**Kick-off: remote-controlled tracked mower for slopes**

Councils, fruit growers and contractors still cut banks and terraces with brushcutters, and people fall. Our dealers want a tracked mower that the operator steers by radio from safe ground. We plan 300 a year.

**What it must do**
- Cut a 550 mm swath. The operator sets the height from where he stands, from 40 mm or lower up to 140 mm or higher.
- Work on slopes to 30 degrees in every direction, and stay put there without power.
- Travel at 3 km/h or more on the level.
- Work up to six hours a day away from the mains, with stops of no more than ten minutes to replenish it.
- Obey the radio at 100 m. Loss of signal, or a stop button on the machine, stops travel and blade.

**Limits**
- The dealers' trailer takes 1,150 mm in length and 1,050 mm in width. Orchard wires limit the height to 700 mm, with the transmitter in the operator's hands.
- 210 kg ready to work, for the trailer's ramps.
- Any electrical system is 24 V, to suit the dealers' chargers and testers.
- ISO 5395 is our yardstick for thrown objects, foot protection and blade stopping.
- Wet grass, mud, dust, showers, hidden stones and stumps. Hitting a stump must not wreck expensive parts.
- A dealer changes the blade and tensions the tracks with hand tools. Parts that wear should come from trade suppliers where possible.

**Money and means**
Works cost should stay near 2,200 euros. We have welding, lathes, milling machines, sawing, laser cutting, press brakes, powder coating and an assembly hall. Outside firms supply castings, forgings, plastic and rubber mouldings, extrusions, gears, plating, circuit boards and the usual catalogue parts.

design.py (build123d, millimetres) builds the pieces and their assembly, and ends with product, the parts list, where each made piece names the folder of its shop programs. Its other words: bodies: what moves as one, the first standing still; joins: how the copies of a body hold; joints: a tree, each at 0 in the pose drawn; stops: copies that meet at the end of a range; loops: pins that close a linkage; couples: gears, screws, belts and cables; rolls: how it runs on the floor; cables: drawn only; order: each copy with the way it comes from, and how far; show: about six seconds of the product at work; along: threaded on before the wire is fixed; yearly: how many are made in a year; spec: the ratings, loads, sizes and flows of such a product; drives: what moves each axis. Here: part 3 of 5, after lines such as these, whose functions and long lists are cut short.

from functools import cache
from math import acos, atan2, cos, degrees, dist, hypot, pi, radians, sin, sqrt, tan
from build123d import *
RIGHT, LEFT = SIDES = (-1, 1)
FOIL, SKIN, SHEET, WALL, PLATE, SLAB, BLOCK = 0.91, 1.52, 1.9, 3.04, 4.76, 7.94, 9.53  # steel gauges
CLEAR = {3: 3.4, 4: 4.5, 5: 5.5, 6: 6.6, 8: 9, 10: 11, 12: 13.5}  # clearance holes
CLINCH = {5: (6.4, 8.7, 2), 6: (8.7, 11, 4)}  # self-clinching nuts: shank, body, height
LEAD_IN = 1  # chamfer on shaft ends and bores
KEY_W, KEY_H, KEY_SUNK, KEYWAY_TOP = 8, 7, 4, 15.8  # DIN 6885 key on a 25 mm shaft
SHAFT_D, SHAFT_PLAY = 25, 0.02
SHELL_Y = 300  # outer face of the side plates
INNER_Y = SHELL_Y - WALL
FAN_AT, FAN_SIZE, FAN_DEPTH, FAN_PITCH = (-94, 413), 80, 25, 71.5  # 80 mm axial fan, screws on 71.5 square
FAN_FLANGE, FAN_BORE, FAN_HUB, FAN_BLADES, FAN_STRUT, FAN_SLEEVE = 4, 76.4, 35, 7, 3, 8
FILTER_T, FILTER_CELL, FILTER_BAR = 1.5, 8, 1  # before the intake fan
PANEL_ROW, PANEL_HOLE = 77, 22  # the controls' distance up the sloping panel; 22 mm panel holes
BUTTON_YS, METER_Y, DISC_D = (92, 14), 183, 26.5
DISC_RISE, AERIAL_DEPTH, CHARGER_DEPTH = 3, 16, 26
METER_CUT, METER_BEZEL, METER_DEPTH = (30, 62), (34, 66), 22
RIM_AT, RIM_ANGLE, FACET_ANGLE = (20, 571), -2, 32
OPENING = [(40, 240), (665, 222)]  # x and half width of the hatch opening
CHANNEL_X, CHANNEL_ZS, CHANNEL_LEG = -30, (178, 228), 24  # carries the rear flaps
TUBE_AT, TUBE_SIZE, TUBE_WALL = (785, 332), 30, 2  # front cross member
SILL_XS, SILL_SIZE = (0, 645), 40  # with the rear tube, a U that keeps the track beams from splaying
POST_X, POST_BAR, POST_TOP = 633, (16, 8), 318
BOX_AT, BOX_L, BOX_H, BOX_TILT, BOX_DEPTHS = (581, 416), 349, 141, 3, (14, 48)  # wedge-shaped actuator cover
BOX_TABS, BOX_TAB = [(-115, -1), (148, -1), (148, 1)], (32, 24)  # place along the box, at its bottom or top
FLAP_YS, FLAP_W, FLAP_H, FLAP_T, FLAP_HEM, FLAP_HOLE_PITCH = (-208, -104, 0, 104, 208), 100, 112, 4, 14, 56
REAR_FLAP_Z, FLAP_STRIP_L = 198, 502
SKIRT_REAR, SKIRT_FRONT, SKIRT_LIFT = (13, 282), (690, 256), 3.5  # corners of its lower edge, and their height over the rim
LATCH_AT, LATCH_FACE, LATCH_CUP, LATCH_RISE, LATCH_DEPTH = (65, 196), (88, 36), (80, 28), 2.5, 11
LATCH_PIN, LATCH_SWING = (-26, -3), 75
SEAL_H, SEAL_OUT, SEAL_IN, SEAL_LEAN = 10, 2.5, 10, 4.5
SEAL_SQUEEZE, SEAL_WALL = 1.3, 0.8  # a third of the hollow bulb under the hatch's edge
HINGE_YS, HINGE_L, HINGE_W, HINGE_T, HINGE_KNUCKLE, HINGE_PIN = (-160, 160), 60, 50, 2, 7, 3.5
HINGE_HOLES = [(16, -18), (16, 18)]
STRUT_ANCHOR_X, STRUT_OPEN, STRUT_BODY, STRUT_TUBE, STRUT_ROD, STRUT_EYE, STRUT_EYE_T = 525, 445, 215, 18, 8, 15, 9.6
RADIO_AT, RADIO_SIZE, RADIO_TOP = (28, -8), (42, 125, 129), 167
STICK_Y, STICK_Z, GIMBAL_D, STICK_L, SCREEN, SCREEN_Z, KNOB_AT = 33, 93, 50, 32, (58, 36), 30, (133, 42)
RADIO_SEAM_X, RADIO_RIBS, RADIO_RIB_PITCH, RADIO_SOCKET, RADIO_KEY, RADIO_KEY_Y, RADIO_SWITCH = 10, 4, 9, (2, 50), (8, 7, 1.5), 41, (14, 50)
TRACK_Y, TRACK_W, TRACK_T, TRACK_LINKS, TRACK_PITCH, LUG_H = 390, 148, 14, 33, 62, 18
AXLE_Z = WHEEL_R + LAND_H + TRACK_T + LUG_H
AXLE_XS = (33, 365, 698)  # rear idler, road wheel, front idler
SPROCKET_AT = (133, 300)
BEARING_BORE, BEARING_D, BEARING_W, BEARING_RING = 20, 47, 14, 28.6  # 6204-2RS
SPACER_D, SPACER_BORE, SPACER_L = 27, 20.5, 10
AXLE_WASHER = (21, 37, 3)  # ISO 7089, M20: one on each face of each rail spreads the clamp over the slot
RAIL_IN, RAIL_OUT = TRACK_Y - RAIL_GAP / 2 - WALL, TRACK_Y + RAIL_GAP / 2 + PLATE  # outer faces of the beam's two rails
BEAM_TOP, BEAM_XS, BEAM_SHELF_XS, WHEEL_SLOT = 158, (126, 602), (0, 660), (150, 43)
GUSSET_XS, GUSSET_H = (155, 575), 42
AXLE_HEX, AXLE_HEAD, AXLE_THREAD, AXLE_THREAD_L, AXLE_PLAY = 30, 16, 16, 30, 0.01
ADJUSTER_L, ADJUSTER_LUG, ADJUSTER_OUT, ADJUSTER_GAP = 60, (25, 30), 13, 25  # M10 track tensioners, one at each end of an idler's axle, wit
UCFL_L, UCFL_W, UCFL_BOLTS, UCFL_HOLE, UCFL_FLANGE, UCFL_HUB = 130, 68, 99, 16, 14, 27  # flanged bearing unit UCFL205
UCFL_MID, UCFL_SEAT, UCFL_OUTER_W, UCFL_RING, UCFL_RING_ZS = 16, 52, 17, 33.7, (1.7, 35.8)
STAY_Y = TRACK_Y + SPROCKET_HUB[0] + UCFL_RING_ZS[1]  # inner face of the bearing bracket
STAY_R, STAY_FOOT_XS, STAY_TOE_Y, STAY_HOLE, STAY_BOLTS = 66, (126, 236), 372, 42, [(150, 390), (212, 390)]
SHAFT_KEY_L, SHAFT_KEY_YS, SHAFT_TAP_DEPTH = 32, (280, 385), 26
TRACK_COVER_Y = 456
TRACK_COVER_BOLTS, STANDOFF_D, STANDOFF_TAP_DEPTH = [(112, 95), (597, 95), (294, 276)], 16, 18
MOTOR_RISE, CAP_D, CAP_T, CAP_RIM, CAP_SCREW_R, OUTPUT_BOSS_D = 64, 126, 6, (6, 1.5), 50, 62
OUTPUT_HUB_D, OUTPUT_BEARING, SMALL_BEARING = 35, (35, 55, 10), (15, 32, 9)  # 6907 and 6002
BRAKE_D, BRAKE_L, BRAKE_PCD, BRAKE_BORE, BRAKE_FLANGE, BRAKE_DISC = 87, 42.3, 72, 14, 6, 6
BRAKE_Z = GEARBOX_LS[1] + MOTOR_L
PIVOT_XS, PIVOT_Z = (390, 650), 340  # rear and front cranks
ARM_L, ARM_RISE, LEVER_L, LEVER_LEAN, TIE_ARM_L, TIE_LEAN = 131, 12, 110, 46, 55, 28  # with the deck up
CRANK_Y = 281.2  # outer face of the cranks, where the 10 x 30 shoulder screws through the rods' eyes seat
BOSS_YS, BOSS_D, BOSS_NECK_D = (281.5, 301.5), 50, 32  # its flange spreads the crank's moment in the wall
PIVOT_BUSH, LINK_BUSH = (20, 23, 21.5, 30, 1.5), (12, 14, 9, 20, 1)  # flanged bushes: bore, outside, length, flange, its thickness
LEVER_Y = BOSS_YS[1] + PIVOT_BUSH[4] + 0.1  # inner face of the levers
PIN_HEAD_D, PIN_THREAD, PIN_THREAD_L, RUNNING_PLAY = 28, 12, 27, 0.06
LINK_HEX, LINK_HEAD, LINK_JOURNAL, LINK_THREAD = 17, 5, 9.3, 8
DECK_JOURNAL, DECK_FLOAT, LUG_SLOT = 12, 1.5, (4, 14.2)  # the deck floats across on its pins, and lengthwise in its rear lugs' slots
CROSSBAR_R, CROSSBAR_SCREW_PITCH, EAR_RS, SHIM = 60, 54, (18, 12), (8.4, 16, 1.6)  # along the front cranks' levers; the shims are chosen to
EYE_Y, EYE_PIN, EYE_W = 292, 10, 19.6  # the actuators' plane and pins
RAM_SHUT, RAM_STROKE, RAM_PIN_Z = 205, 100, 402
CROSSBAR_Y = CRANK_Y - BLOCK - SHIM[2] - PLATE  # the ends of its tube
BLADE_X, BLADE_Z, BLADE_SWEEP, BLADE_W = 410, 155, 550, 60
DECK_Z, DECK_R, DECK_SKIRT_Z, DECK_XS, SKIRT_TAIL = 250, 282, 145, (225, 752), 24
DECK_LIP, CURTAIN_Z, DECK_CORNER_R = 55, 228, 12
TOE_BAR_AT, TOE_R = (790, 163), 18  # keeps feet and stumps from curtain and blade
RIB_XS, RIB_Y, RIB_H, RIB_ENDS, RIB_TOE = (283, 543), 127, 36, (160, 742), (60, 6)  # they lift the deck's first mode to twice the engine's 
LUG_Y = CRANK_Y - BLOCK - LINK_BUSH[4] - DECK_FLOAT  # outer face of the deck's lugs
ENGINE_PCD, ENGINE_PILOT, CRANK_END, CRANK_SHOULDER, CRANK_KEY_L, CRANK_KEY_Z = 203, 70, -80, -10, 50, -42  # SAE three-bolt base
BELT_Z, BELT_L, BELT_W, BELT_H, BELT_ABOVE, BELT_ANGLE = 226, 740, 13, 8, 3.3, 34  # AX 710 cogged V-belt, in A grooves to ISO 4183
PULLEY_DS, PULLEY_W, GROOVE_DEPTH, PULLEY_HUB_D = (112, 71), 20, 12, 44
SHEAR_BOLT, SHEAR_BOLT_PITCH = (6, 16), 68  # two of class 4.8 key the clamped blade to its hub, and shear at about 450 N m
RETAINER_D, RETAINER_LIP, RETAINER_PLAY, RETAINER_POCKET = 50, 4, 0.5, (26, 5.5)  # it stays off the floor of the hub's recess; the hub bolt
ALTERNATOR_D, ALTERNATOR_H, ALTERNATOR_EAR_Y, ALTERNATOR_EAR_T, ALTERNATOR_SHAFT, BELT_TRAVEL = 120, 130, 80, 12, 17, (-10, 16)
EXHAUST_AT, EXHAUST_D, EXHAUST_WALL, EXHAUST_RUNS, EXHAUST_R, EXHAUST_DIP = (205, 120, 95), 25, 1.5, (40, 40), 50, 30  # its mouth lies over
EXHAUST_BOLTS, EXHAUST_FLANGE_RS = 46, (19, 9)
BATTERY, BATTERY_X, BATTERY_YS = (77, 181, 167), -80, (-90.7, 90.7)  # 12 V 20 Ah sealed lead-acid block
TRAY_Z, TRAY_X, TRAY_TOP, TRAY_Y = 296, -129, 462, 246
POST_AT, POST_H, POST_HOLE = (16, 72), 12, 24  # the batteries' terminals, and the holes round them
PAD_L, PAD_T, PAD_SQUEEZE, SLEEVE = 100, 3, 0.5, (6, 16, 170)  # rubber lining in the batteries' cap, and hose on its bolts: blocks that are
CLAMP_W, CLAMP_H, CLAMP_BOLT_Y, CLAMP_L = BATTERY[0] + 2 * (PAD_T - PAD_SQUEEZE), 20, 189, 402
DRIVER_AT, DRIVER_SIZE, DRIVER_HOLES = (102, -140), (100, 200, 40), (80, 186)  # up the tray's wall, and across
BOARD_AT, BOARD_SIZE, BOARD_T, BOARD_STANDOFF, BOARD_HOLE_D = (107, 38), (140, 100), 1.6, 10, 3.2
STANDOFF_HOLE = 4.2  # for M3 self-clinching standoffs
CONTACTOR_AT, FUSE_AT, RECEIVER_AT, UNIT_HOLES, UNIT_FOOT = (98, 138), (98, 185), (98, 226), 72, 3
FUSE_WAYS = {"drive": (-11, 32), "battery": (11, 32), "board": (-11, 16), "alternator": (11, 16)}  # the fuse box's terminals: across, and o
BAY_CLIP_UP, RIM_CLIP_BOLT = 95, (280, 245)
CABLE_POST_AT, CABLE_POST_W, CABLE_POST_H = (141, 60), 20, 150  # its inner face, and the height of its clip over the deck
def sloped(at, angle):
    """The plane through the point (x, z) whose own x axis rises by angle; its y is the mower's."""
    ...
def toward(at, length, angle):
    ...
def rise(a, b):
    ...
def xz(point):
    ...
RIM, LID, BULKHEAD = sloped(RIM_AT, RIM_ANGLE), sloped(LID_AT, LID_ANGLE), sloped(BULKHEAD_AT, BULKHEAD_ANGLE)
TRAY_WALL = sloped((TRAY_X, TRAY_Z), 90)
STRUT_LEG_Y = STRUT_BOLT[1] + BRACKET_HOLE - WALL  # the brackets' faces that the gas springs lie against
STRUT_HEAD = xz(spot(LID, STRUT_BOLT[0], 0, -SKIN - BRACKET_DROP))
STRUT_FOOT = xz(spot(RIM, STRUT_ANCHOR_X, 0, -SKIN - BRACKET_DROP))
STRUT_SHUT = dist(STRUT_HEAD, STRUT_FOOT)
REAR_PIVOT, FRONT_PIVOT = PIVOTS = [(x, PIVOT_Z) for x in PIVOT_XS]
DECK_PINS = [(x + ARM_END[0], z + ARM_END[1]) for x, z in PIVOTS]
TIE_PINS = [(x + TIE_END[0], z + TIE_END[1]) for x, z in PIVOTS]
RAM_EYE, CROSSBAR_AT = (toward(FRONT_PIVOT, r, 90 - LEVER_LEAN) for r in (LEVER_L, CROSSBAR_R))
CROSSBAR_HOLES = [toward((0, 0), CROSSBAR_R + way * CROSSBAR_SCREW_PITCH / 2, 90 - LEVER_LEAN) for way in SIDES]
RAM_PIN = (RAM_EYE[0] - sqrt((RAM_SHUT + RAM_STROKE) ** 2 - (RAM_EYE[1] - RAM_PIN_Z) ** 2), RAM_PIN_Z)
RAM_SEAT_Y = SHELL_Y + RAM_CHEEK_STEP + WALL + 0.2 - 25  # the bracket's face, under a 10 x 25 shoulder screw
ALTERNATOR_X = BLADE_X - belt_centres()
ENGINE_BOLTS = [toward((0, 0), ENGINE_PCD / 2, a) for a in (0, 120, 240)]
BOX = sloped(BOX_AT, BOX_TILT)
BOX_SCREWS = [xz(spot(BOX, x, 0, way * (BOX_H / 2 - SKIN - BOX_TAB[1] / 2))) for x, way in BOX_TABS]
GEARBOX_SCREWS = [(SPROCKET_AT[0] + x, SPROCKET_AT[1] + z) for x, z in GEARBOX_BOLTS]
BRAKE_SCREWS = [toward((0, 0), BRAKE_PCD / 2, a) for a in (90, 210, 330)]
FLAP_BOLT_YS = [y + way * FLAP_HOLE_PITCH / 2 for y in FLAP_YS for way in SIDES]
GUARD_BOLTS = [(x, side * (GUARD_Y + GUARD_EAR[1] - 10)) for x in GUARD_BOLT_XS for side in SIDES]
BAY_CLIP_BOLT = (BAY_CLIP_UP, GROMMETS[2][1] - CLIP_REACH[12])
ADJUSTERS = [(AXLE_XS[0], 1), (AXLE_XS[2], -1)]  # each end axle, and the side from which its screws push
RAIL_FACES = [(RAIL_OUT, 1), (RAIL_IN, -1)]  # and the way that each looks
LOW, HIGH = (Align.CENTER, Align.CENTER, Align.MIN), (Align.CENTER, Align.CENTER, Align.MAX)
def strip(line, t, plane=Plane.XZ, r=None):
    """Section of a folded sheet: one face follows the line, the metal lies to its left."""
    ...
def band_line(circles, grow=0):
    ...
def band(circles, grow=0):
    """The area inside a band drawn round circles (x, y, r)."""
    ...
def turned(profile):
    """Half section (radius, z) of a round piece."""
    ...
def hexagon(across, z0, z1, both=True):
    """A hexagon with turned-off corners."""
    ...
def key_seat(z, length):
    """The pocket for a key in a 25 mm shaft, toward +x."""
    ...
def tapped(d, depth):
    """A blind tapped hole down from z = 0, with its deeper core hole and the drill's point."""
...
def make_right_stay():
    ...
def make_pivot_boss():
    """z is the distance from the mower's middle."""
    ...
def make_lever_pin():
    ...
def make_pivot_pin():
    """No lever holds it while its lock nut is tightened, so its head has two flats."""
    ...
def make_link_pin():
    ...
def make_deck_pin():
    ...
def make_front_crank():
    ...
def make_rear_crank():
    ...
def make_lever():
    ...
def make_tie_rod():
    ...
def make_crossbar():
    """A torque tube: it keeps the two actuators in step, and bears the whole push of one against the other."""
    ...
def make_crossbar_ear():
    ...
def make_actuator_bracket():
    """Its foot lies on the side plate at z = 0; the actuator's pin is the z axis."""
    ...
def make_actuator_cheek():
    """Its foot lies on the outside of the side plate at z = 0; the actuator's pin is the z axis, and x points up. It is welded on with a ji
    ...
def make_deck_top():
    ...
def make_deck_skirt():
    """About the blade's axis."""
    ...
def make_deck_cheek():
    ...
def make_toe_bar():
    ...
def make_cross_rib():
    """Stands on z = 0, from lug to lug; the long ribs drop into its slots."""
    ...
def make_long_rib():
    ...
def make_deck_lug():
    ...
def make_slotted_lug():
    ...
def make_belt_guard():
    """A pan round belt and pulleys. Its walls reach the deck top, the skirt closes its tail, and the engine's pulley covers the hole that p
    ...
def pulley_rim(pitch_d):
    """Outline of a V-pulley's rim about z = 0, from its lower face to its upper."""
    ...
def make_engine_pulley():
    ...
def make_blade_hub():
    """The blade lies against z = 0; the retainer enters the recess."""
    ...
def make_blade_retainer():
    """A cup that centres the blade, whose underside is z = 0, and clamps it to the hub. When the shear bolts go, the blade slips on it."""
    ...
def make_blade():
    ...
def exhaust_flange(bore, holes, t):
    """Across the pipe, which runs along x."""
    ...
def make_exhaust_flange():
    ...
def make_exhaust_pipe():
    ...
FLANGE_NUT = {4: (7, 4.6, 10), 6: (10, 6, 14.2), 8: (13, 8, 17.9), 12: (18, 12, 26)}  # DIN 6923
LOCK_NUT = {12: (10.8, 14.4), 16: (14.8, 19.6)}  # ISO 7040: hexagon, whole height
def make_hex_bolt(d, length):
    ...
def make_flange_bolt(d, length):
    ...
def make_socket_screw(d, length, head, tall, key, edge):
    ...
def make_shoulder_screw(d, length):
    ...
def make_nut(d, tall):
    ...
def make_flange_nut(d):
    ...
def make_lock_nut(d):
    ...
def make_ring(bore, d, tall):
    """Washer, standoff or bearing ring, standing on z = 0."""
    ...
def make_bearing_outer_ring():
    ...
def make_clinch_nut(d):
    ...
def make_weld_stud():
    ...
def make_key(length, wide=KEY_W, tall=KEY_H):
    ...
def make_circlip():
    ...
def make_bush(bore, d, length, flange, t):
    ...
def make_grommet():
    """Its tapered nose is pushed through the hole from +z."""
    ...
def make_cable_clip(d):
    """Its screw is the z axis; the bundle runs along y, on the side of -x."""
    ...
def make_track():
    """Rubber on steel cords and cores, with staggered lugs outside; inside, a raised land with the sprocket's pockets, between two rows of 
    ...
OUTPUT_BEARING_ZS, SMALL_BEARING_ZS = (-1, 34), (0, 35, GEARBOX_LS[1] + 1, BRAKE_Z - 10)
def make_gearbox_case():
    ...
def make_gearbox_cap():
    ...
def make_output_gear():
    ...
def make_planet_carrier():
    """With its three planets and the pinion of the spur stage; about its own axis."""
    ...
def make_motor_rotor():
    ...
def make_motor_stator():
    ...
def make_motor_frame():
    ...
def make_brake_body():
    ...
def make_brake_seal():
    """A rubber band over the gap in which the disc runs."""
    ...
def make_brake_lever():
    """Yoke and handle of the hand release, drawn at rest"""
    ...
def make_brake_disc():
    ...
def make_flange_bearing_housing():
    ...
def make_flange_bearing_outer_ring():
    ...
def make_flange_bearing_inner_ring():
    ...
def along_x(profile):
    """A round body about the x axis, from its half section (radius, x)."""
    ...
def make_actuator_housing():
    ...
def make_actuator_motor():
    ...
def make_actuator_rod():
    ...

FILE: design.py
# ================================================================ bought units: engine and alternator
# The engine's parts stand on z = 0 about the crankshaft, cylinder toward +x.
CRANKCASE, ENGINE_BASE, CYLINDER_Z, CYLINDER_XS, CYLINDER_FINS = (180, 160, 150), (230, 22), 92, (90, 196, 232), 8
SHROUD, SHROUD_ZS, RECOIL_D, RECOIL_H = [(0, 0, 122), (130, 0, 72)], (150, 242), 170, 34
TANK, TANK_AT = (62, 250, 105), (-138, 0, 140)
SILENCER, AIR_CLEANER, AIR_CLEANER_AT = (120, 84, 84), (120, 64, 100), (140, -122, 46)
STARTER_AT, STARTER_D, STARTER_L = (-30, 108, 44), 60, 106


def make_engine_block():
    first, last, cover = CYLINDER_XS
    with BuildPart() as block:
        Cylinder(ENGINE_BASE[0] / 2, ENGINE_BASE[1], align=LOW)
        Cylinder(ENGINE_PILOT / 2, WALL, align=HIGH)
        with BuildSketch():
            RectangleRounded(*CRANKCASE[:2], 45)
        extrude(amount=CRANKCASE[2])
        with BuildSketch(Plane.YZ.offset(first - 10)):
            with Locations((0, CYLINDER_Z)):
                RectangleRounded(84, 84, 20)
        extrude(amount=cover - first + 10)
        with BuildSketch([Plane.YZ.offset(first + 6 + k * (last - first) / CYLINDER_FINS) for k in range(CYLINDER_FINS)]):
            with Locations((0, CYLINDER_Z)):
                RectangleRounded(112, 108, 16)
        extrude(amount=4)
        with Locations((AIR_CLEANER_AT[0], -66, CYLINDER_Z), (AIR_CLEANER_AT[0], 60, CYLINDER_Z)):
            Box(40, 48, 36)  # carburettor and exhaust port
        with Locations(STARTER_AT):
            Cylinder(STARTER_D / 2, STARTER_L, align=LOW)
        with Locations((-30, -96, ENGINE_BASE[1])):
            Cylinder(9, 110, align=LOW)  # oil filler
        with Locations((0, 0, ENGINE_BASE[1])):
            Cylinder(66, CRANKCASE[2] - 2 * ENGINE_BASE[1], align=LOW, mode=Mode.SUBTRACT)
        Hole(30.1 / 2, CRANKCASE[2])
        with Locations([Pos(x, y) * Rot(180, 0, 0) for x, y in ENGINE_BOLTS]):
            Hole(10 / 2, ENGINE_BASE[1])  # tapped M10
    return block.part


def make_engine_shroud():
    low, high = SHROUD_ZS
    with BuildPart() as shroud:
        with BuildSketch(Plane.XY.offset(low)):
            add(band(SHROUD))
        extrude(amount=high - low)
        fillet(shroud.edges().group_by(Axis.Z)[-1], 30)
        with Locations((0, 0, high)):
            Cone(RECOIL_D / 2, RECOIL_D / 2 - 16, RECOIL_H, align=LOW)
        with Locations((0, 0, low)):
            Cylinder(92, high - low - 16, align=LOW, mode=Mode.SUBTRACT)
        with Locations((0, 0, high + RECOIL_H)), PolarLocations(52, 20):
            Box(24, 6, 60, align=HIGH, mode=Mode.SUBTRACT)  # air inlets
        with Locations(Pos(30, -RECOIL_D / 2, high + 12) * Rot(0, 90, 0)):
            Cylinder(11, 76)  # starter grip
    return shroud.part


def make_fuel_tank():
    with BuildPart() as tank:
        with Locations(TANK_AT):
            Box(*TANK, align=LOW)
        fillet(tank.edges(), 16)
        with Locations((TANK_AT[0], 70, TANK_AT[2] + TANK[2])):
            Cylinder(15, 10, align=LOW)
            with Locations((0, 0, 10)):
                Cylinder(27, 22, align=LOW)  # filler cap
        with BuildSketch(Plane.XY.offset(SHROUD_ZS[0] - 20)):
            add(band(SHROUD))
        extrude(amount=2 * TANK[2], mode=Mode.SUBTRACT)
    return tank.part


def make_air_cleaner():
    with BuildPart() as cleaner:
        with Locations(AIR_CLEANER_AT):
            Box(*AIR_CLEANER, align=LOW)
        fillet(cleaner.edges(), 12)
    return cleaner.part


def make_silencer():
    """About its outlet."""
    with BuildPart() as silencer:
        with Locations((-SILENCER[0] / 2 - 6, 6)):
            Box(*SILENCER)
        fillet(silencer.edges(), 14)
        add(exhaust_flange(EXHAUST_D - 3, 6, -6))
        with Locations(Rot(0, 90, 0)):
            Hole(EXHAUST_D / 2 - EXHAUST_WALL, 30)
            with GridLocations(0, EXHAUST_BOLTS, 1, 2):
                Hole(6 / 2, 12)  # tapped M6
    return silencer.part


def make_crankshaft():
    r, journal, flywheel = (SHAFT_D - SHAFT_PLAY) / 2, 15, SHROUD_ZS[0] + 6
    with BuildPart() as shaft:
        revolve(turned([(0, CRANK_END), (r - LEAD_IN, CRANK_END), (r, CRANK_END + LEAD_IN), (r, CRANK_SHOULDER), (journal, CRANK_SHOULDER), (journal, ENGINE_BASE[1] + 0.2), (50, ENGINE_BASE[1] + 0.2),
                        (50, 45), (journal, 45), (journal, 105), (50, 105), (50, CRANKCASE[2] - ENGINE_BASE[1] - 0.2), (journal, CRANKCASE[2] - ENGINE_BASE[1] - 0.2), (journal, flywheel),
                        (86, flywheel), (86, flywheel + 40), (0, flywheel + 40)]), Axis.Z)
        add(key_seat(CRANK_KEY_Z, CRANK_KEY_L), mode=Mode.SUBTRACT)
        with Locations(Pos(0, 0, CRANK_END) * Rot(180, 0, 0)):
            add(tapped(10, 28), mode=Mode.SUBTRACT)
    return shaft.part


def make_alternator_body():
    with BuildPart() as body:
        Cylinder(ALTERNATOR_D / 2, ALTERNATOR_H, align=LOW)
        fillet(body.edges().group_by(Axis.Z)[-1], 10)
        with BuildSketch():
            SlotCenterToCenter(2 * ALTERNATOR_EAR_Y, 26, rotation=90)
        extrude(amount=ALTERNATOR_EAR_T)
        with Locations((0, 0, ALTERNATOR_H)):
            Box(50, 36, 16, align=LOW)  # rectifier and regulator, with its plug
        with Locations((0, 0, ALTERNATOR_H * 0.7)), PolarLocations(ALTERNATOR_D / 2, 16):
            Box(8, 8, 36, mode=Mode.SUBTRACT)  # cooling slots
        with Locations((0, 0, 20)):
            Cylinder(38, ALTERNATOR_H - 44, align=LOW, mode=Mode.SUBTRACT)
        Hole(ALTERNATOR_SHAFT / 2 + 0.05, ALTERNATOR_H - 8)
        with GridLocations(0, 2 * ALTERNATOR_EAR_Y, 1, 2):
            Hole(8 / 2, ALTERNATOR_EAR_T)  # tapped M8
    return body.part


def make_alternator_rotor():
    r, belt, top = ALTERNATOR_SHAFT / 2, BELT_Z - DECK_Z, ALTERNATOR_H - 24.2
    with BuildPart() as rotor:
        revolve(turned([(0, belt - PULLEY_W / 2), *[(a, belt + z) for a, z in pulley_rim(PULLEY_DS[1])], (r, belt + PULLEY_W / 2), (r, 20.2), (37.5, 20.2), (37.5, top), (r, top), (r, top + 14), (0, top + 14)]), Axis.Z)
    return rotor.part


def make_belt():
    """About the engine's pulley."""
    line = band_line([(ALTERNATOR_X - BLADE_X, 0, PULLEY_DS[1] / 2), (0, 0, PULLEY_DS[0] / 2)])
    top, low = PULLEY_DS[0] / 2 + BELT_ABOVE, BELT_W / 2 - BELT_H * tan(radians(BELT_ANGLE / 2))
    with BuildPart() as belt:
        sweep(turned([(top - BELT_H, -low), (top, -BELT_W / 2), (top, BELT_W / 2), (top - BELT_H, low)]), line)
    return belt.part


# ================================================================ bought units: hatch fittings
def make_seal():
    """A hollow bulb round the hatch's back and sides, drawn at its free height. It stops rattle and chaff; the engine bay is open to the weather through the meshes."""
    (x0, y0), (x1, y1) = [(x - RIM_AT[0], y) for x, y in (SKIRT_REAR, SKIRT_FRONT)]
    outline = lambda grow, end: [(x0 - grow, -y0 - grow), (end, -y1 - grow), (end, y1 + grow), (x0 - grow, y0 + grow)]
    with BuildPart() as seal:
        for z, grow in ((-SEAL_SQUEEZE, SEAL_OUT), (SEAL_H / 2, SEAL_OUT), (SEAL_H, SEAL_OUT - SEAL_LEAN)):
            with BuildSketch(RIM.offset(z)):
                Polygon(*outline(grow, x1 - z), align=None)
        loft(ruled=True)
        with BuildSketch(RIM):
            Polygon(*outline(-SEAL_IN, x1 + SEAL_IN), align=None)
        extrude(amount=SEAL_H, both=True, mode=Mode.SUBTRACT)
        with BuildSketch(RIM.offset(SEAL_WALL - SEAL_SQUEEZE)):
            Polygon(*outline(SEAL_OUT - SEAL_WALL, x1 + SEAL_IN), align=None)
            Polygon(*outline(SEAL_WALL - SEAL_IN, x1 + 2 * SEAL_IN), align=None, mode=Mode.SUBTRACT)
        extrude(amount=SKIRT_LIFT + SEAL_SQUEEZE - 2 * SEAL_WALL - SKIN / 2, mode=Mode.SUBTRACT)
        add(make_hatch(), mode=Mode.SUBTRACT)
    return seal.part.solids().sort_by(SortBy.VOLUME)[-1]


def hinge_leaf(way, knuckles):
    """Its back lies on z = 0; the pin runs along y."""
    pitch, r = HINGE_L / 5, HINGE_KNUCKLE / 2
    with BuildPart() as leaf:
        with Locations((way * (HINGE_W / 2 + r + 0.3) / 2, 0)):
            Box(HINGE_W / 2 - r - 0.3, HINGE_L, HINGE_T, align=LOW)
        with Locations([(0, (k - 2) * pitch) for k in knuckles]):
            with Locations((way * r / 2 + way * 0.5, 0)):
                Box(r, pitch - 0.2, HINGE_T, align=LOW)
            with Locations(Pos(0, 0, r) * Rot(90, 0, 0)):
                Cylinder(r, pitch - 0.2)
        with Locations([(way * x, y) for x, y in HINGE_HOLES]):
            Hole(CLEAR[5] / 2, HINGE_T)
        with Locations(Pos(0, 0, r) * Rot(90, 0, 0)):
            Cylinder(HINGE_PIN / 2 + 0.03 * (way < 0), HINGE_L - 0.2, mode=Mode.ADD if way > 0 else Mode.SUBTRACT)
    return leaf.part


def make_fixed_leaf():
    return hinge_leaf(1, (0, 2, 4))


def make_moving_leaf():
    return hinge_leaf(-1, (1, 3))


# A gas spring's parts, as it lies under the shut hatch: x runs from the tube's eye to the rod's.
STRUT_NECK = 28
STRUT_PISTON = STRUT_NECK + STRUT_BODY - 20 - (STRUT_OPEN - STRUT_SHUT)  # its face that meets the rod's guide


def strut_eye(x, way):
    with BuildPart() as eye:
        with BuildSketch(Plane.XZ), Locations((x, 0)):
            Circle(STRUT_EYE / 2)
            with Locations((way * STRUT_NECK / 2, 0)):
                Rectangle(STRUT_NECK, STRUT_EYE - 3)
            Circle(8.1 / 2, mode=Mode.SUBTRACT)
        extrude(amount=STRUT_EYE_T / 2, both=True)
    return eye.part


def make_strut_tube():
    end, r, guide = STRUT_NECK + STRUT_BODY, STRUT_TUBE / 2, STRUT_ROD / 2 + 0.05
    with BuildPart() as tube:
        add(along_x([(0, STRUT_NECK), (r - 2, STRUT_NECK), (r, STRUT_NECK + 2), (r, end), (guide, end), (guide, end - 20), (r - 1, end - 20), (r - 1, STRUT_NECK + 4), (0, STRUT_NECK + 4)]))
        add(strut_eye(0, 1))
    return tube.part


def make_strut_rod():
    piston, end = STRUT_TUBE / 2 - 1.05, STRUT_SHUT - STRUT_NECK
    with BuildPart() as rod:
        add(along_x([(0, STRUT_PISTON - 8), (piston, STRUT_PISTON - 8), (piston, STRUT_PISTON), (STRUT_ROD / 2, STRUT_PISTON), (STRUT_ROD / 2, end), (0, end)]))
        add(strut_eye(STRUT_SHUT, -1))
    return rod.part


def make_latch_body():
    (long, wide), (pin_x, pin_z) = LATCH_CUP, LATCH_PIN
    with BuildPart() as body:
        with BuildSketch():
            RectangleRounded(*LATCH_FACE, 3)
        extrude(amount=LATCH_RISE)
        Box(long, wide, LATCH_DEPTH, align=HIGH)
        with Locations((long / 2 - 10, 0, LATCH_RISE)):
            Cylinder(9, 3, align=LOW)  # key lock
        with BuildSketch(Plane.YZ):
            Polygon((wide / 2, -SKIN - 4), (wide / 2 + 0.7, -SKIN - 0.05), (wide / 2, -SKIN - 0.05), align=None)  # snap barbs
            mirror(about=Plane.YZ)
        extrude(amount=long / 4, both=True)
        with Locations((-9, 0)):
            Box(long - 24, wide - 5.6, 3 * LATCH_DEPTH, mode=Mode.SUBTRACT)
        with Locations(Pos(pin_x, 0, pin_z) * Rot(90, 0, 0)):
            Cylinder(2, wide)
    return body.part


def make_latch_lever():
    """Its hook reaches back under the rim."""
    pin_x, pin_z = LATCH_PIN
    frame = LID.location * Pos(LATCH_AT[0], 0)
    under_rim = lambda x: xz((frame.inverse() * RIM.location * Pos(x - RIM_AT[0], 0, -SKIN)).position)
    edge, root = under_rim(OPENING[0][0] - 0.1), under_rim(OPENING[0][0] + 17)
    tip = toward(edge, 8, 190)  # a ramp, which draws the hatch down
    with BuildPart() as lever:
        with BuildSketch(Plane.XZ):
            Polygon(tip, (tip[0], tip[1] - 4), (pin_x + 4, tip[1] - 4), (pin_x + 4, -1.5), (18, -1.5), (18, LATCH_RISE), (pin_x - 4, LATCH_RISE), root, edge, align=None)
            with Locations(LATCH_PIN):
                Circle(2.05, mode=Mode.SUBTRACT)
        extrude(amount=LATCH_CUP[1] / 2 - 3, both=True)
    return lever.part

# The transmitter's parts: it stands on z = 0 and faces -x.
def make_transmitter():
    deep, wide, tall = RADIO_SIZE
    with BuildPart() as case:
        Box(deep, wide, tall, align=LOW)
        fillet(case.edges().filter_by(Axis.Z), 8)
        fillet(case.edges().group_by(Axis.Z)[0] + case.edges().group_by(Axis.Z)[-1], 3)
        with BuildSketch(Plane.YZ.offset(-deep / 2 + 1)) as crown:
            half = [(wide / 2 - 3, tall - 4), (wide / 2 - 12, tall + 18), (28, tall + 23), (20, RADIO_TOP)]  # shoulders and aerial housing
            Polygon(*half, *[(-y, z) for y, z in half[::-1]], align=None)
            fillet(crown.vertices().filter_by(lambda v: v.Y > tall), 8)
        extrude(amount=deep - 14)
        with BuildSketch(Plane.YZ.offset(-deep / 2)):
            with Locations((0, STICK_Z - 2)):
                RectangleRounded(wide - 12, 68, 14)  # raised face round the sticks
        extrude(amount=-3)
        with BuildSketch(Plane.YZ.offset(-deep / 2 - 3)):
            with Locations([(side * STICK_Y, STICK_Z) for side in SIDES]):
                Circle(GIMBAL_D / 2 - 3)
            with Locations((0, SCREEN_Z)):
                Rectangle(*SCREEN)
        extrude(amount=6, mode=Mode.SUBTRACT)
        with Locations([(0, side * wide / 2, (k + 1) * RADIO_RIB_PITCH) for side in SIDES for k in range(RADIO_RIBS)]):
            Box(deep - 16, 1.6, RADIO_RIB_PITCH / 2)  # grip ribs
        with BuildSketch(Plane.YZ.offset(RADIO_SEAM_X)), Locations((0, tall / 2)):
            Rectangle(wide + 4, tall + 4)
            RectangleRounded(wide - 1, tall - 1, 3, mode=Mode.SUBTRACT)
        extrude(amount=0.6, mode=Mode.SUBTRACT)  # seam between the halves of the case
        with Locations(Pos(-deep / 2, 0, SCREEN_Z) * Rot(0, -90, 0)), GridLocations(SCREEN[1] / 3, 2 * RADIO_KEY_Y, 3, 2):
            Box(*RADIO_KEY, align=LOW)  # keys beside the screen
        with Locations(Pos(RADIO_SOCKET[0], -wide / 2, RADIO_SOCKET[1]) * Rot(90, 0, 0)):
            Cylinder(6.5, 1.2)
            Hole(4.5, 8)  # charging socket
        with Locations([Pos(deep / 2 - 8, side * 36, tall - 2) * Rot(0, 30, 0) for side in SIDES]):
            Cylinder(2.5, 38, align=LOW)  # carrying handle
        with Locations(Pos(deep / 2 + 11, 0, tall + 31) * Rot(90, 0, 0)):
            Cylinder(3, 78)
    return case.part


def make_transmitter_stick():
    """Gimbal and stick, along z from the floor of their recess."""
    with BuildPart() as stick:
        revolve(turned([(0, 0), (GIMBAL_D / 2 - 3, 0), (GIMBAL_D / 2 - 3, 5), (10, 3), (5, 8), (2.5, 8), (2.5, 18), (4.5, 19), (4.5, STICK_L + 3), (3, STICK_L + 5), (0, STICK_L + 5)]), Axis.Z)
    return stick.part


def make_transmitter_screen():
    with BuildPart() as screen:
        Box(SCREEN[1], SCREEN[0], 2, align=LOW)
    return screen.part


def make_transmitter_knob():
    with BuildPart() as knob:
        Cylinder(4.5, 15, align=LOW)
        fillet(knob.edges().group_by(Axis.Z)[-1], 1)
    return knob.part


def make_transmitter_switch():
    with BuildPart() as switch:
        add(hexagon(8, 0, 2))
        revolve(turned([(0, 2), (2.8, 2), (2.8, 6), (1.2, 6), (1.8, 19), (1, 20), (0, 20)]), Axis.Z)
    return switch.part


# ================================================================ bought units: electrics
def make_fan_frame():
    with BuildPart() as frame:
        with BuildSketch(Plane.XY, Plane.XY.offset(FAN_DEPTH - FAN_FLANGE)):
            RectangleRounded(FAN_SIZE, FAN_SIZE, 3.5)
        extrude(amount=FAN_FLANGE)
        Cylinder(FAN_SIZE / 2 - 0.2, FAN_DEPTH, align=LOW)
        with GridLocations(FAN_PITCH, FAN_PITCH, 2, 2):
            Cylinder(FAN_SLEEVE / 2, FAN_DEPTH, align=LOW)  # closed corners
        Hole(FAN_BORE / 2, FAN_DEPTH)
        Cylinder(FAN_HUB / 2, FAN_STRUT, align=LOW)
        Cylinder(4, FAN_DEPTH - 6, align=LOW)  # bearing tube
        with PolarLocations(0, 2, 45, 180):
            Box(FAN_BORE + 1, 4, FAN_STRUT, align=LOW)
        with GridLocations(FAN_PITCH, FAN_PITCH, 2, 2):
            Hole(4.3 / 2, FAN_DEPTH)
    return frame.part


def make_fan_rotor():
    low, high = FAN_STRUT + 0.4, FAN_DEPTH - 0.5
    with BuildPart() as rotor:
        with Locations((0, 0, (low + high) / 2)):
            with PolarLocations((FAN_HUB + FAN_BORE) / 4 - 2, FAN_BLADES):
                Box((FAN_BORE - FAN_HUB) / 2 + 6, 24, 1.2, rotation=(45, 0, 0))
            Cylinder(FAN_BORE / 2 - 1, high - low, mode=Mode.INTERSECT)
            Cylinder(FAN_HUB / 2, high - low)
        Hole(4.05, FAN_DEPTH - 5.8)
    return rotor.part


def make_fan_filter():
    pitch = FILTER_CELL + FILTER_BAR
    cells = [(i * pitch, j * pitch) for i in range(-4, 5) for j in range(-4, 5) if hypot(i, j) * pitch < FAN_BORE / 2 - FILTER_CELL / 2]
    with BuildPart() as screen:
        with BuildSketch():
            RectangleRounded(FAN_SIZE, FAN_SIZE, 3.5)
            with Locations(cells):
                Rectangle(FILTER_CELL, FILTER_CELL, mode=Mode.SUBTRACT)
            with GridLocations(FAN_PITCH, FAN_PITCH, 2, 2):
                Circle(CLEAR[4] / 2, mode=Mode.SUBTRACT)
        extrude(amount=FILTER_T)
    return screen.part


def panel_disc(depth):
    """A flat round head on a threaded neck for a 22 mm hole: the aerial, or the charging socket under its cap."""
    r, neck = DISC_D / 2, PANEL_HOLE / 2
    with BuildPart() as disc:
        revolve(turned([(0, -depth), (neck - 3, -depth), (neck - 3, -12), (neck, -12), (neck, 0), (r, 0), (r, DISC_RISE - 1), (r - 1, DISC_RISE), (0, DISC_RISE)]), Axis.Z)
    return disc.part


def make_aerial():
    return panel_disc(AERIAL_DEPTH)


def make_charging_socket():
    return panel_disc(CHARGER_DEPTH)


def make_button():
    """22 mm stainless panel button."""
    r = PANEL_HOLE / 2
    with BuildPart() as button:
        revolve(turned([(0, -30), (r - 1, -30), (r - 1, -16), (r, -16), (r, 0), (12.5, 0), (12.5, 1.4), (11.7, 2.2), (8.7, 2.2), (8.7, 1.2), (8.4, 1.2), (8.4, 2.5), (0, 2.5)]), Axis.Z)
        with Locations((0, 0, -30)), GridLocations(5.5, 0, 3, 1):
            Box(0.5, 2.8, 7, align=HIGH)
    return button.part


def make_button_nut():
    with BuildPart() as nut:
        with BuildSketch():
            RegularPolygon(25 / 2, 6, major_radius=False)
            Circle(PANEL_HOLE / 2, mode=Mode.SUBTRACT)
        extrude(amount=-3)
    return nut.part


def make_voltmeter():
    with BuildPart() as meter:
        Box(*METER_BEZEL, 2, align=LOW)
        Box(*METER_CUT, METER_DEPTH, align=HIGH)
        with Locations((0, 0, 2)):
            Box(METER_CUT[0] - 6, METER_CUT[1] - 8, 0.6, align=HIGH, mode=Mode.SUBTRACT)  # display
        with BuildSketch(Plane.YZ):
            Polygon((METER_CUT[1] / 2, -SKIN - 5), (METER_CUT[1] / 2 + 0.7, -SKIN - 0.05), (METER_CUT[1] / 2, -SKIN - 0.05), align=None)  # snap barbs
            mirror(about=Plane.YZ)
        extrude(amount=6, both=True)
    return meter.part


def make_battery():
    with BuildPart() as battery:
        Box(*BATTERY, align=LOW)
        fillet(battery.edges().filter_by(Axis.Z) + battery.edges().group_by(Axis.Z)[-1], 2.5)
        with Locations([(POST_AT[0], side * POST_AT[1], BATTERY[2]) for side in SIDES]):
            Cylinder(6, POST_H, align=LOW)
    return battery.part


def make_battery_pad():
    """Lines the cap's top and both its legs."""
    x = CLAMP_W / 2
    with BuildPart() as pad:
        extrude(strip([(x, -CLAMP_H), (x, 0), (-x, 0), (-x, -CLAMP_H)], PAD_T, r=1), PAD_L / 2, both=True)
    return pad.part


def make_motor_driver():
    tall, wide, deep = DRIVER_SIZE
    with BuildPart() as driver:
        Box(tall, wide, UNIT_FOOT, align=LOW)
        Box(tall, wide - 30, deep - 8, align=LOW)
        with GridLocations(10, 0, 9, 1):
            Box(2.5, wide - 30, deep, align=LOW)  # fins
        with Locations((tall / 2, 0, 16)), GridLocations(0, 26, 1, 6):
            Box(16, 18, 16)  # keyed plugs: supply, two motors, two Hall sets, signals
        with GridLocations(*DRIVER_HOLES, 2, 2):
            Hole(CLEAR[5] / 2, UNIT_FOOT)
    return driver.part


def unit_on_foot(size, plugs):
    """A boxed unit on a two-hole foot, with terminals on its upper end."""
    with BuildPart() as unit:
        with BuildSketch():
            SlotCenterToCenter(UNIT_HOLES, 16)
            with GridLocations(UNIT_HOLES, 0, 2, 1):
                Circle(CLEAR[5] / 2, mode=Mode.SUBTRACT)
        extrude(amount=UNIT_FOOT)
        with BuildSketch():
            RectangleRounded(*size[:2], 4)
        extrude(amount=size[2])
        with Locations([Pos(size[0] / 2, *at) * Rot(0, 90, 0) for at in plugs]):
            Cylinder(4, 8, align=LOW)
    return unit.part


def make_contactor():
    return unit_on_foot((54, 46, 42), [(-13, 34), (13, 34)])


def make_fuse_holder():
    return unit_on_foot((54, 36, 40), FUSE_WAYS.values())


def make_receiver():
    return unit_on_foot((48, 32, 24), [(-11, 16), (11, 16)])


# ================================================================ places
FLIP, ALONG_X = Rot(180, 0, 0), Rot(0, 90, 0)
DECK, BLADE = Pos(BLADE_X, 0, DECK_Z), Pos(BLADE_X, 0, BLADE_Z)
ALTERNATOR, EXHAUST = Pos(ALTERNATOR_X, 0, DECK_Z), DECK * Pos(*EXHAUST_AT)
REAR_FLAPS = sloped((CHANNEL_X, REAR_FLAP_Z), 90).location
CURTAIN = sloped((DECK_XS[1], CURTAIN_Z), -90).location * Rot(0, 0, 180)
RADIO = LID.location * Pos(*RADIO_AT)
RADIO_FACE = RADIO * Pos(3 - RADIO_SIZE[0] / 2, 0) * Rot(0, -90, 0)  # the floor of its recesses: x up
BATTERY_TOP = TRAY_Z + SHEET + BATTERY[2]
CLAMP_Z = BATTERY_TOP + PAD_T - PAD_SQUEEZE
WHEEL_PLACES = [(side, (x, AXLE_Z)) for side in SIDES for x in AXLE_XS]
BEARING_ZS = (-SPACER_L / 2 - BEARING_W, SPACER_L / 2)
AXLE_WASHER_YS = (RAIL_IN - AXLE_WASHER[2], RAIL_IN + WALL, RAIL_OUT - PLATE - AXLE_WASHER[2], RAIL_OUT)
ADJUSTER_PLACES = [(side, x, way, face) for side in SIDES for face in RAIL_FACES for x, way in ADJUSTERS]
CROSSBAR_SCREWS = [(FRONT_PIVOT[0] + x, PIVOT_Z + z) for x, z in CROSSBAR_HOLES]
STRUT_Y, TIE_Y = STRUT_LEG_Y - 5, CRANK_Y + LINK_BUSH[4] + 0.1  # the gas springs' plane; the tie rods' inner face


def across(side, at, y):
    """At the point (x, z), y from the middle toward that side."""
    return Pos(at[0], side * y, at[1])


def outward(side, at, y):
    """The same place, with z pointing away from the mower's middle."""
    return across(side, at, y) * Rot(-90 * side, 0, 0)


def inward(side, at, y):
    return across(side, at, y) * Rot(90 * side, 0, 0)


def keyed(side, y):
    """On the sprocket's axis: z outward, x toward the keys."""
    return Plane((SPROCKET_AT[0], side * y, SPROCKET_AT[1]), (side, 0, 0), (0, side, 0)).location


def gearbox(side, z=0):
    return keyed(side, INNER_Y - z) * FLIP


def motor(side, z=0):
    return gearbox(side, z) * Pos(0, MOTOR_RISE)


def key_place(z):
    return Pos(SHAFT_D / 2 - KEY_SUNK, 0, z) * ALONG_X


def adjuster(side, x, way, face, out):
    """On a track tensioner's screw, so far from the axle's head or collar."""
    return across(side, (x + way * (AXLE_HEX / 2 + out), AXLE_Z), face[0] + face[1] * ADJUSTER_OUT) * Rot(0, 90 * way, 0)


def ram(side):
    return Pos(0, side * EYE_Y) * sloped(RAM_PIN, rise(RAM_PIN, RAM_EYE)).location


def strut(side):
    return Pos(0, side * STRUT_Y) * sloped(STRUT_HEAD, rise(STRUT_HEAD, STRUT_FOOT)).location


def latch(side):
    return LID.location * Pos(LATCH_AT[0], side * LATCH_AT[1])


def fan_y(side):
    """A fan's inner face."""
    return INNER_Y - FAN_DEPTH - FILTER_T * (side == LEFT)


def fan(side):
    """Air leaves past a fan's struts: the right one blows out, the left one draws in, through the filter."""
    return inward(side, FAN_AT, INNER_Y) if side == RIGHT else outward(side, FAN_AT, fan_y(side))


def box(side):
    return Pos(0, side * SHELL_Y) * BOX.location


def on_tray(at, z=0):
    return TRAY_WALL.location * Pos(*at, z)


DECK_CLIPS = [BULKHEAD.location * Pos(*BAY_CLIP_BOLT, -SKIN) * FLIP * Rot(0, 0, 90), inward(LEFT, (CABLE_POST_AT[0], DECK_Z + CABLE_POST_H), CABLE_POST_AT[1])]  # at both ends of the loop
RIM_CLIPS = [RIM.location * Pos(RIM_CLIP_BOLT[0], side * RIM_CLIP_BOLT[1], -SKIN) * FLIP * Rot(0, 0, 90 * side) for side in SIDES]


if __name__ == "__main__":
    side_plate, post, inner_rail, gusset, adjuster_lug = make_side_plate(), make_post(), make_inner_rail(), make_gusset(), make_adjuster_lug()
    short_standoff, long_standoff, pivot_boss, actuator_bracket = make_short_standoff(), make_long_standoff(), make_pivot_boss(), make_actuator_bracket()
    strut_bracket, box_tab, track_cover, flap, mesh = make_strut_bracket(), make_box_tab(), make_track_cover(), make_flap(), make_mesh()
    wheel, axle, wheel_spacer, drive_shaft, sprocket, track = make_wheel(), make_axle(), make_wheel_spacer(), make_drive_shaft(), make_sprocket(), make_track()
    front_crank, rear_crank, lever, tie_rod, pivot_pin, link_pin = make_front_crank(), make_rear_crank(), make_lever(), make_tie_rod(), make_pivot_pin(), make_link_pin()
    lever_pin, deck_cheek, deck_lug, end_plate, sill, actuator_cheek = make_lever_pin(), make_deck_cheek(), make_deck_lug(), make_end_plate(), make_sill(), make_actuator_cheek()
    slotted_lug, deck_pin, cross_rib, long_rib, crossbar_ear = make_slotted_lug(), make_deck_pin(), make_cross_rib(), make_long_rib(), make_crossbar_ear()
    axle_collar, flap_strip, battery_pad, brake_seal, brake_lever = make_axle_collar(), make_flap_strip(), make_battery_pad(), make_brake_seal(), make_brake_lever()
    gearbox_case, gearbox_cap, output_gear, planet_carrier = make_gearbox_case(), make_gearbox_cap(), make_output_gear(), make_planet_carrier()
    motor_rotor, motor_stator, motor_frame, brake_body, brake_disc = make_motor_rotor(), make_motor_stator(), make_motor_frame(), make_brake_body(), make_brake_disc()
    output_bearing, motor_bearing = (make_ring(bore + RUNNING_PLAY, d, wide) for bore, d, wide in (OUTPUT_BEARING, SMALL_BEARING))
    ucfl_housing, ucfl_outer, ucfl_inner = make_flange_bearing_housing(), make_flange_bearing_outer_ring(), make_flange_bearing_inner_ring()
    inner_ring, outer_ring, circlip = make_ring(BEARING_BORE, BEARING_RING, BEARING_W), make_bearing_outer_ring(), make_circlip()
    actuator_housing, actuator_motor, actuator_rod = make_actuator_housing(), make_actuator_motor(), make_actuator_rod()
    fixed_leaf, moving_leaf, strut_tube, strut_rod, latch_body, latch_lever = make_fixed_leaf(), make_moving_leaf(), make_strut_tube(), make_strut_rod(), make_latch_body(), make_latch_lever()
    fan_frame, fan_rotor, button, button_nut, grommet = make_fan_frame(), make_fan_rotor(), make_button(), make_button_nut(), make_grommet()
    battery, stick, toggle, weld_stud, shaft_key = make_battery(), make_transmitter_stick(), make_transmitter_switch(), make_weld_stud(), make_key(SHAFT_KEY_L)
    pivot_bush, link_bush, deck_clip, rim_clip = make_bush(*PIVOT_BUSH), make_bush(*LINK_BUSH), make_cable_clip(12), make_cable_clip(5)
    bolt = {size: make_flange_bolt(*size) for size in [(5, 8), (5, 10), (6, 12), (6, 16), (8, 16), (8, 20), (10, 20), (10, 25), (10, 30)]}
    hex_bolt = {size: make_hex_bolt(*size) for size in [SHEAR_BOLT, (6, 180), (10, ADJUSTER_L), (12, 35)]}
    shoulder_screw = {size: make_shoulder_screw(*size) for size in [(8, 10), (10, 25), (10, 30)]}
    nut, lock_nut, clinch_nut = {d: make_flange_nut(d) for d in FLANGE_NUT}, {d: make_lock_nut(d) for d in LOCK_NUT}, {d: make_clinch_nut(d) for d in CLINCH}
    cover_screw, fan_screw, brake_screw = make_socket_screw(5, 8, 8.5, 5, 4, 0.5), make_socket_screw(4, 35, 9.4, 2.8, 2.5, 2.2), make_socket_screw(4, 50, 7, 4, 3, 0.4)
    hinge_screw, board_screw = make_socket_screw(5, 8, 9.5, 2.75, 3, 2.3), make_socket_screw(3, 6, 5.6, 2.4, 2, 1.2)
    adjuster_nut, axle_washer, shim, clamp_sleeve, board_standoff = make_nut(10, 8.4), make_ring(*AXLE_WASHER), make_ring(*SHIM), make_ring(*SLEEVE), make_ring(3, STANDOFF_HOLE, BOARD_STANDOFF)

    assembly = Compound(children=[
        # welded chassis
        *[across(side, (0, 0), SHELL_Y - WALL / 2) * side_plate for side in SIDES],  # Side plate
        Location() * make_rear_bay(),  # Rear bay-1
        Location() * make_battery_tray(),  # Battery tray-1
        Location() * make_rear_channel(),  # Rear channel-1
        across(LEFT, TUBE_AT, 0) * make_front_tube(),  # Front tube-1
        across(LEFT, (SILL_XS[0] + SILL_SIZE / 2, BEAM_TOP + SILL_SIZE / 2), 0) * make_rear_tube(),  # Rear tube-1
        *[across(side, (sum(SILL_XS) / 2, BEAM_TOP + SILL_SIZE / 2), SHELL_Y + SILL_SIZE / 2) * sill for side in SIDES],  # Sill
        Location() * make_top_frame(),  # Top frame-1
        Location() * make_nose(),  # Nose-1
        Location() * make_right_beam(),  # Right beam-1
        Location() * make_left_beam(),  # Left beam-1
        *[across(side, (0, 0), RAIL_IN + WALL / 2) * inner_rail for side in SIDES],  # Inner rail
        *[across(side, (x, BEAM_TOP - PLATE), (SHELL_Y + RAIL_IN) / 2) * Rot(0, 0, 90 - 90 * side) * gusset for side in SIDES for x in GUSSET_XS],  # Gusset
        *[across(side, (POST_X, BEAM_TOP + SILL_SIZE), SHELL_Y + POST_BAR[1] / 2) * post for side in SIDES],  # Post
        *[across(side, (x + way * (AXLE_HEX / 2 + ADJUSTER_GAP), AXLE_Z), y) * Rot(-90 * side * look, 0, 0) * adjuster_lug for side, x, way, (y, look) in ADJUSTER_PLACES],  # Adjuster lug
        *[outward(side, at, TRACK_COVER_Y - SHEET) * short_standoff for side in SIDES for at in TRACK_COVER_BOLTS[:2]],  # Short standoff
        *[outward(side, TRACK_COVER_BOLTS[2], TRACK_COVER_Y - SHEET) * long_standoff for side in SIDES],  # Long standoff
        *[outward(side, at, 0) * pivot_boss for side in SIDES for at in PIVOTS],  # Pivot boss
        *[outward(side, RAM_PIN, INNER_Y) * actuator_bracket for side in SIDES],  # Actuator bracket
        *[outward(side, RAM_PIN, SHELL_Y) * Rot(0, 0, -90 * side) * actuator_cheek for side in SIDES],  # Actuator cheek
        *[RIM.location * Pos(STRUT_ANCHOR_X, side * STRUT_LEG_Y, -SKIN) * Rot(0, 0, 90 + 90 * side) * strut_bracket for side in SIDES],  # Rim bracket
        # track drives
        *[gearbox(side) * gearbox_case for side in SIDES],  # Gearbox case
        *[gearbox(side) * gearbox_cap for side in SIDES],  # Gearbox cap
        *[gearbox(side) * output_gear for side in SIDES],  # Output gear
        *[gearbox(side, z) * output_bearing for side in SIDES for z in OUTPUT_BEARING_ZS],  # Output bearing
        *[motor(side) * planet_carrier for side in SIDES],  # Planet carrier
        *[motor(side) * motor_rotor for side in SIDES],  # Motor rotor
        *[motor(side) * motor_stator for side in SIDES],  # Motor stator
        *[motor(side) * motor_frame for side in SIDES],  # Motor frame
        *[motor(side, z) * motor_bearing for side in SIDES for z in SMALL_BEARING_ZS],  # Motor bearing
        *[motor(side, BRAKE_Z) * brake_body for side in SIDES],  # Brake body
        *[motor(side, BRAKE_Z) * brake_disc for side in SIDES],  # Brake disc
        *[motor(side, BRAKE_Z) * brake_seal for side in SIDES],  # Brake seal
        *[motor(side, BRAKE_Z) * brake_lever for side in SIDES],  # Brake lever
        *[motor(side, BRAKE_Z + BRAKE_L) * Pos(*at) * brake_screw for side in SIDES for at in BRAKE_SCREWS],  # Brake screw
        *[outward(side, at, SHELL_Y) * bolt[8, 20] for side in SIDES for at in GEARBOX_SCREWS],  # Gearbox bolt
        *[keyed(side, 0) * drive_shaft for side in SIDES],  # Drive shaft
        *[keyed(side, 0) * key_place(y) * shaft_key for side in SIDES for y in SHAFT_KEY_YS],  # Shaft key
        *[keyed(side, TRACK_Y) * sprocket for side in SIDES],  # Sprocket
        Location() * make_right_stay(),  # Right stay-1
        Location() * make_left_stay(),  # Left stay-1
        *[across(side, (x, BEAM_TOP - PLATE), y) * FLIP * bolt[8, 20] for side in SIDES for x, y in STAY_BOLTS],  # Stay bolt
        *[across(side, (x, BEAM_TOP + PLATE), y) * nut[8] for side in SIDES for x, y in STAY_BOLTS],  # Stay nut
        *[inward(side, SPROCKET_AT, STAY_Y) * ucfl_housing for side in SIDES],  # Flange bearing housing
        *[inward(side, SPROCKET_AT, STAY_Y) * ucfl_outer for side in SIDES],  # Flange bearing outer ring
        *[inward(side, SPROCKET_AT, STAY_Y) * ucfl_inner for side in SIDES],  # Flange bearing inner ring
        *[outward(side, SPROCKET_AT, STAY_Y + PLATE) * Pos(way * UCFL_BOLTS / 2, 0) * hex_bolt[12, 35] for side in SIDES for way in SIDES],  # Bearing bolt
        *[inward(side, SPROCKET_AT, STAY_Y - UCFL_FLANGE) * Pos(way * UCFL_BOLTS / 2, 0) * nut[12] for side in SIDES for way in SIDES],  # Bearing nut
        *[keyed(side, STAY_Y - UCFL_RING_ZS[0]) * end_plate for side in SIDES],  # End plate
        *[keyed(side, STAY_Y - UCFL_RING_ZS[0] + PLATE) * bolt[10, 25] for side in SIDES],  # Shaft bolt
        # wheels and tracks
        *[outward(side, at, TRACK_Y) * wheel for side, at in WHEEL_PLACES],  # Wheel
        *[outward(side, at, TRACK_Y + z) * outer_ring for side, at in WHEEL_PLACES for z in BEARING_ZS],  # Bearing outer ring
        *[outward(side, at, TRACK_Y + z) * inner_ring for side, at in WHEEL_PLACES for z in BEARING_ZS],  # Bearing inner ring
        *[outward(side, at, TRACK_Y + BEARING_ZS[1] + BEARING_W) * circlip for side, at in WHEEL_PLACES],  # Circlip
        *[outward(side, at, TRACK_Y + k * (BEARING_W + SPACER_L)) * wheel_spacer for side, at in WHEEL_PLACES for k in (-1, 0, 1)],  # Wheel spacer
        *[outward(side, at, RAIL_OUT + AXLE_WASHER[2]) * Rot(0, 0, 30) * axle for side, at in WHEEL_PLACES],  # Axle
        *[outward(side, at, y) * axle_washer for side, at in WHEEL_PLACES for y in AXLE_WASHER_YS],  # Axle washer
        *[inward(side, at, AXLE_WASHER_YS[0]) * axle_collar for side, at in WHEEL_PLACES],  # Axle collar
        *[inward(side, at, AXLE_WASHER_YS[0] - AXLE_HEAD) * lock_nut[16] for side, at in WHEEL_PLACES],  # Axle nut
        *[adjuster(*place, ADJUSTER_L) * hex_bolt[10, ADJUSTER_L] for place in ADJUSTER_PLACES],  # Adjuster screw
        *[adjuster(*place, ADJUSTER_GAP + BLOCK / 2) * adjuster_nut for place in ADJUSTER_PLACES],  # Adjuster nut
        *[Pos(0, side * TRACK_Y) * track for side in SIDES],  # Track
        *[Pos(0, side * (TRACK_COVER_Y - SHEET / 2)) * track_cover for side in SIDES],  # Track cover
        *[outward(side, at, TRACK_COVER_Y) * bolt[8, 16] for side in SIDES for at in TRACK_COVER_BOLTS],  # Track cover bolt
        # deck lift
        *[outward(side, at, BOSS_YS[1]) * pivot_bush for side in SIDES for at in PIVOTS],  # Pivot bush
        *[outward(side, REAR_PIVOT, LEVER_Y) * pivot_pin for side in SIDES],  # Pivot pin
        *[outward(side, FRONT_PIVOT, LEVER_Y) * lever_pin for side in SIDES],  # Lever pin
        *[across(side, FRONT_PIVOT, LEVER_Y + SLAB / 2) * lever for side in SIDES],  # Lever
        *[across(side, REAR_PIVOT, CRANK_Y - BLOCK / 2) * rear_crank for side in SIDES],  # Rear crank
        *[across(side, FRONT_PIVOT, CRANK_Y - BLOCK / 2) * front_crank for side in SIDES],  # Front crank
        *[inward(side, at, CRANK_Y - BLOCK) * lock_nut[12] for side in SIDES for at in PIVOTS],  # Pivot nut
        *[across(side, TIE_PINS[0], TIE_Y + SLAB / 2) * Pos((PIVOT_XS[1] - PIVOT_XS[0]) / 2, 0) * tie_rod for side in SIDES],  # Tie rod
        *[inward(side, at, TIE_Y) * link_bush for side in SIDES for at in TIE_PINS],  # Tie bush
        *[outward(side, at, CRANK_Y + LINK_JOURNAL) * link_pin for side in SIDES for at in TIE_PINS],  # Link pin
        *[inward(side, at, CRANK_Y - BLOCK - DECK_JOURNAL) * deck_pin for side in SIDES for at in DECK_PINS],  # Deck pin
        across(LEFT, CROSSBAR_AT, 0) * make_crossbar(),  # Crossbar-1
        *[across(side, CROSSBAR_AT, CROSSBAR_Y + PLATE / 2) * Rot(0, LEVER_LEAN - 90, 0) * crossbar_ear for side in SIDES],  # Crossbar ear
        *[outward(side, at, CROSSBAR_Y + PLATE) * shim for side in SIDES for at in CROSSBAR_SCREWS],  # Crossbar shim
        *[inward(side, at, CROSSBAR_Y) * bolt[8, 16] for side in SIDES for at in CROSSBAR_SCREWS],  # Crossbar screw
        *[outward(side, RAM_EYE, CRANK_Y) * shoulder_screw[10, 30] for side in SIDES],  # Rod screw
        *[ram(side) * actuator_housing for side in SIDES],  # Actuator housing
        *[ram(side) * actuator_motor for side in SIDES],  # Actuator motor
        *[ram(side) * Pos(RAM_STROKE, 0) * actuator_rod for side in SIDES],  # Actuator rod
        *[outward(side, RAM_PIN, RAM_SEAT_Y) * shoulder_screw[10, 25] for side in SIDES],  # Actuator screw
        *[inward(side, RAM_PIN, RAM_SEAT_Y - PLATE) * nut[8] for side in SIDES],  # Actuator nut
        box(RIGHT) * make_right_box(),  # Right box-1
        box(LEFT) * make_left_box(),  # Left box-1
        *[box(side) * Pos(x, side * WALL / 2, way * (BOX_H / 2 - SKIN - BOX_TAB[1] / 2)) * box_tab for side in SIDES for x, way in BOX_TABS],  # Box tab
        *[outward(side, at, SHELL_Y + WALL) * clinch_nut[6] for side in SIDES for at in BOX_SCREWS],  # Box nut
        *[inward(side, at, INNER_Y) * bolt[6, 12] for side in SIDES for at in BOX_SCREWS],  # Box bolt
        # deck, engine and blade
        Location() * make_deck_top(),  # Deck top-1
        Pos(BLADE_X, 0) * make_deck_skirt(),  # Deck skirt-1
        *[Pos(0, side * (DECK_R + WALL / 2)) * deck_cheek for side in SIDES],  # Deck cheek
        across(LEFT, TOE_BAR_AT, 0) * make_toe_bar(),  # Toe bar-1
        *[Pos(x, 0, DECK_Z) * cross_rib for x in RIB_XS],  # Cross rib
        *[Pos(0, side * RIB_Y, DECK_Z) * long_rib for side in SIDES],  # Long rib
        *[across(side, DECK_PINS[0], LUG_Y - SLAB / 2) * slotted_lug for side in SIDES],  # Slotted lug
        *[across(side, DECK_PINS[1], LUG_Y - SLAB / 2) * deck_lug for side in SIDES],  # Deck lug
        *[outward(side, DECK_PINS[0], LUG_Y) * link_bush for side in SIDES],  # Slot bush
        *[outward(side, DECK_PINS[1], LUG_Y) * link_bush for side in SIDES],  # Deck bush
        DECK * make_engine_block(),  # Engine block-1
        DECK * make_engine_shroud(),  # Engine shroud-1
        DECK * make_fuel_tank(),  # Fuel tank-1
        DECK * make_air_cleaner(),  # Air cleaner-1
        EXHAUST * make_silencer(),  # Silencer-1

        DECK * make_crankshaft(),  # Crankshaft-1
        *[DECK * Pos(*at, -WALL) * FLIP * bolt[10, 20] for at in ENGINE_BOLTS],  # Engine bolt
        EXHAUST * make_exhaust_pipe(),  # Exhaust pipe-1
        EXHAUST * make_exhaust_flange(),  # Exhaust flange-1
        *[EXHAUST * Pos(WALL, side * EXHAUST_BOLTS / 2) * ALONG_X * bolt[6, 12] for side in SIDES],  # Exhaust bolt
        DECK * key_place(CRANK_KEY_Z) * make_key(CRANK_KEY_L),  # Crank key-1
        Pos(BLADE_X, 0, BELT_Z) * make_engine_pulley(),  # Engine pulley-1
        Pos(BLADE_X, 0, BELT_Z) * make_belt(),  # Belt-1
        ALTERNATOR * make_alternator_body(),  # Alternator body-1
        ALTERNATOR * make_alternator_rotor(),  # Alternator rotor-1
        *[ALTERNATOR * Pos(0, side * ALTERNATOR_EAR_Y, -WALL) * FLIP * bolt[8, 16] for side in SIDES],  # Alternator bolt
        Location() * make_belt_guard(),  # Belt guard-1
        *[Pos(*at, DECK_Z - WALL - SKIN) * FLIP * bolt[6, 12] for at in GUARD_BOLTS],  # Guard bolt
        *[Pos(*at, DECK_Z) * clinch_nut[6] for at in GUARD_BOLTS],  # Guard nut
        BLADE * Pos(0, 0, PLATE) * make_blade_hub(),  # Blade hub-1
        BLADE * make_blade(),  # Blade-1
        *[BLADE * Pos(way * SHEAR_BOLT_PITCH / 2, 0) * FLIP * hex_bolt[SHEAR_BOLT] for way in SIDES],  # Blade bolt
        BLADE * make_blade_retainer(),  # Blade retainer-1
        BLADE * Pos(0, 0, RETAINER_POCKET[1]) * FLIP * bolt[10, 30],  # Hub bolt-1
        *[REAR_FLAPS * Pos(0, y) * flap for y in FLAP_YS],  # Flap
        CURTAIN * make_curtain(),  # Curtain-1
        *[row * Pos(0, 0, FLAP_T) * flap_strip for row in (REAR_FLAPS, CURTAIN)],  # Flap strip
        *[row * Pos(0, y, FLAP_T + SHEET) * bolt[6, 16] for row in (REAR_FLAPS, CURTAIN) for y in FLAP_BOLT_YS],  # Flap bolt
        *[row * Pos(0, y, -t) * FLIP * clinch_nut[6] for row, t in ((REAR_FLAPS, SHEET), (CURTAIN, WALL)) for y in FLAP_BOLT_YS],  # Flap nut
        # rear bay
        *[Pos(BATTERY_X, y, TRAY_Z + SHEET) * battery for y in BATTERY_YS],  # Battery
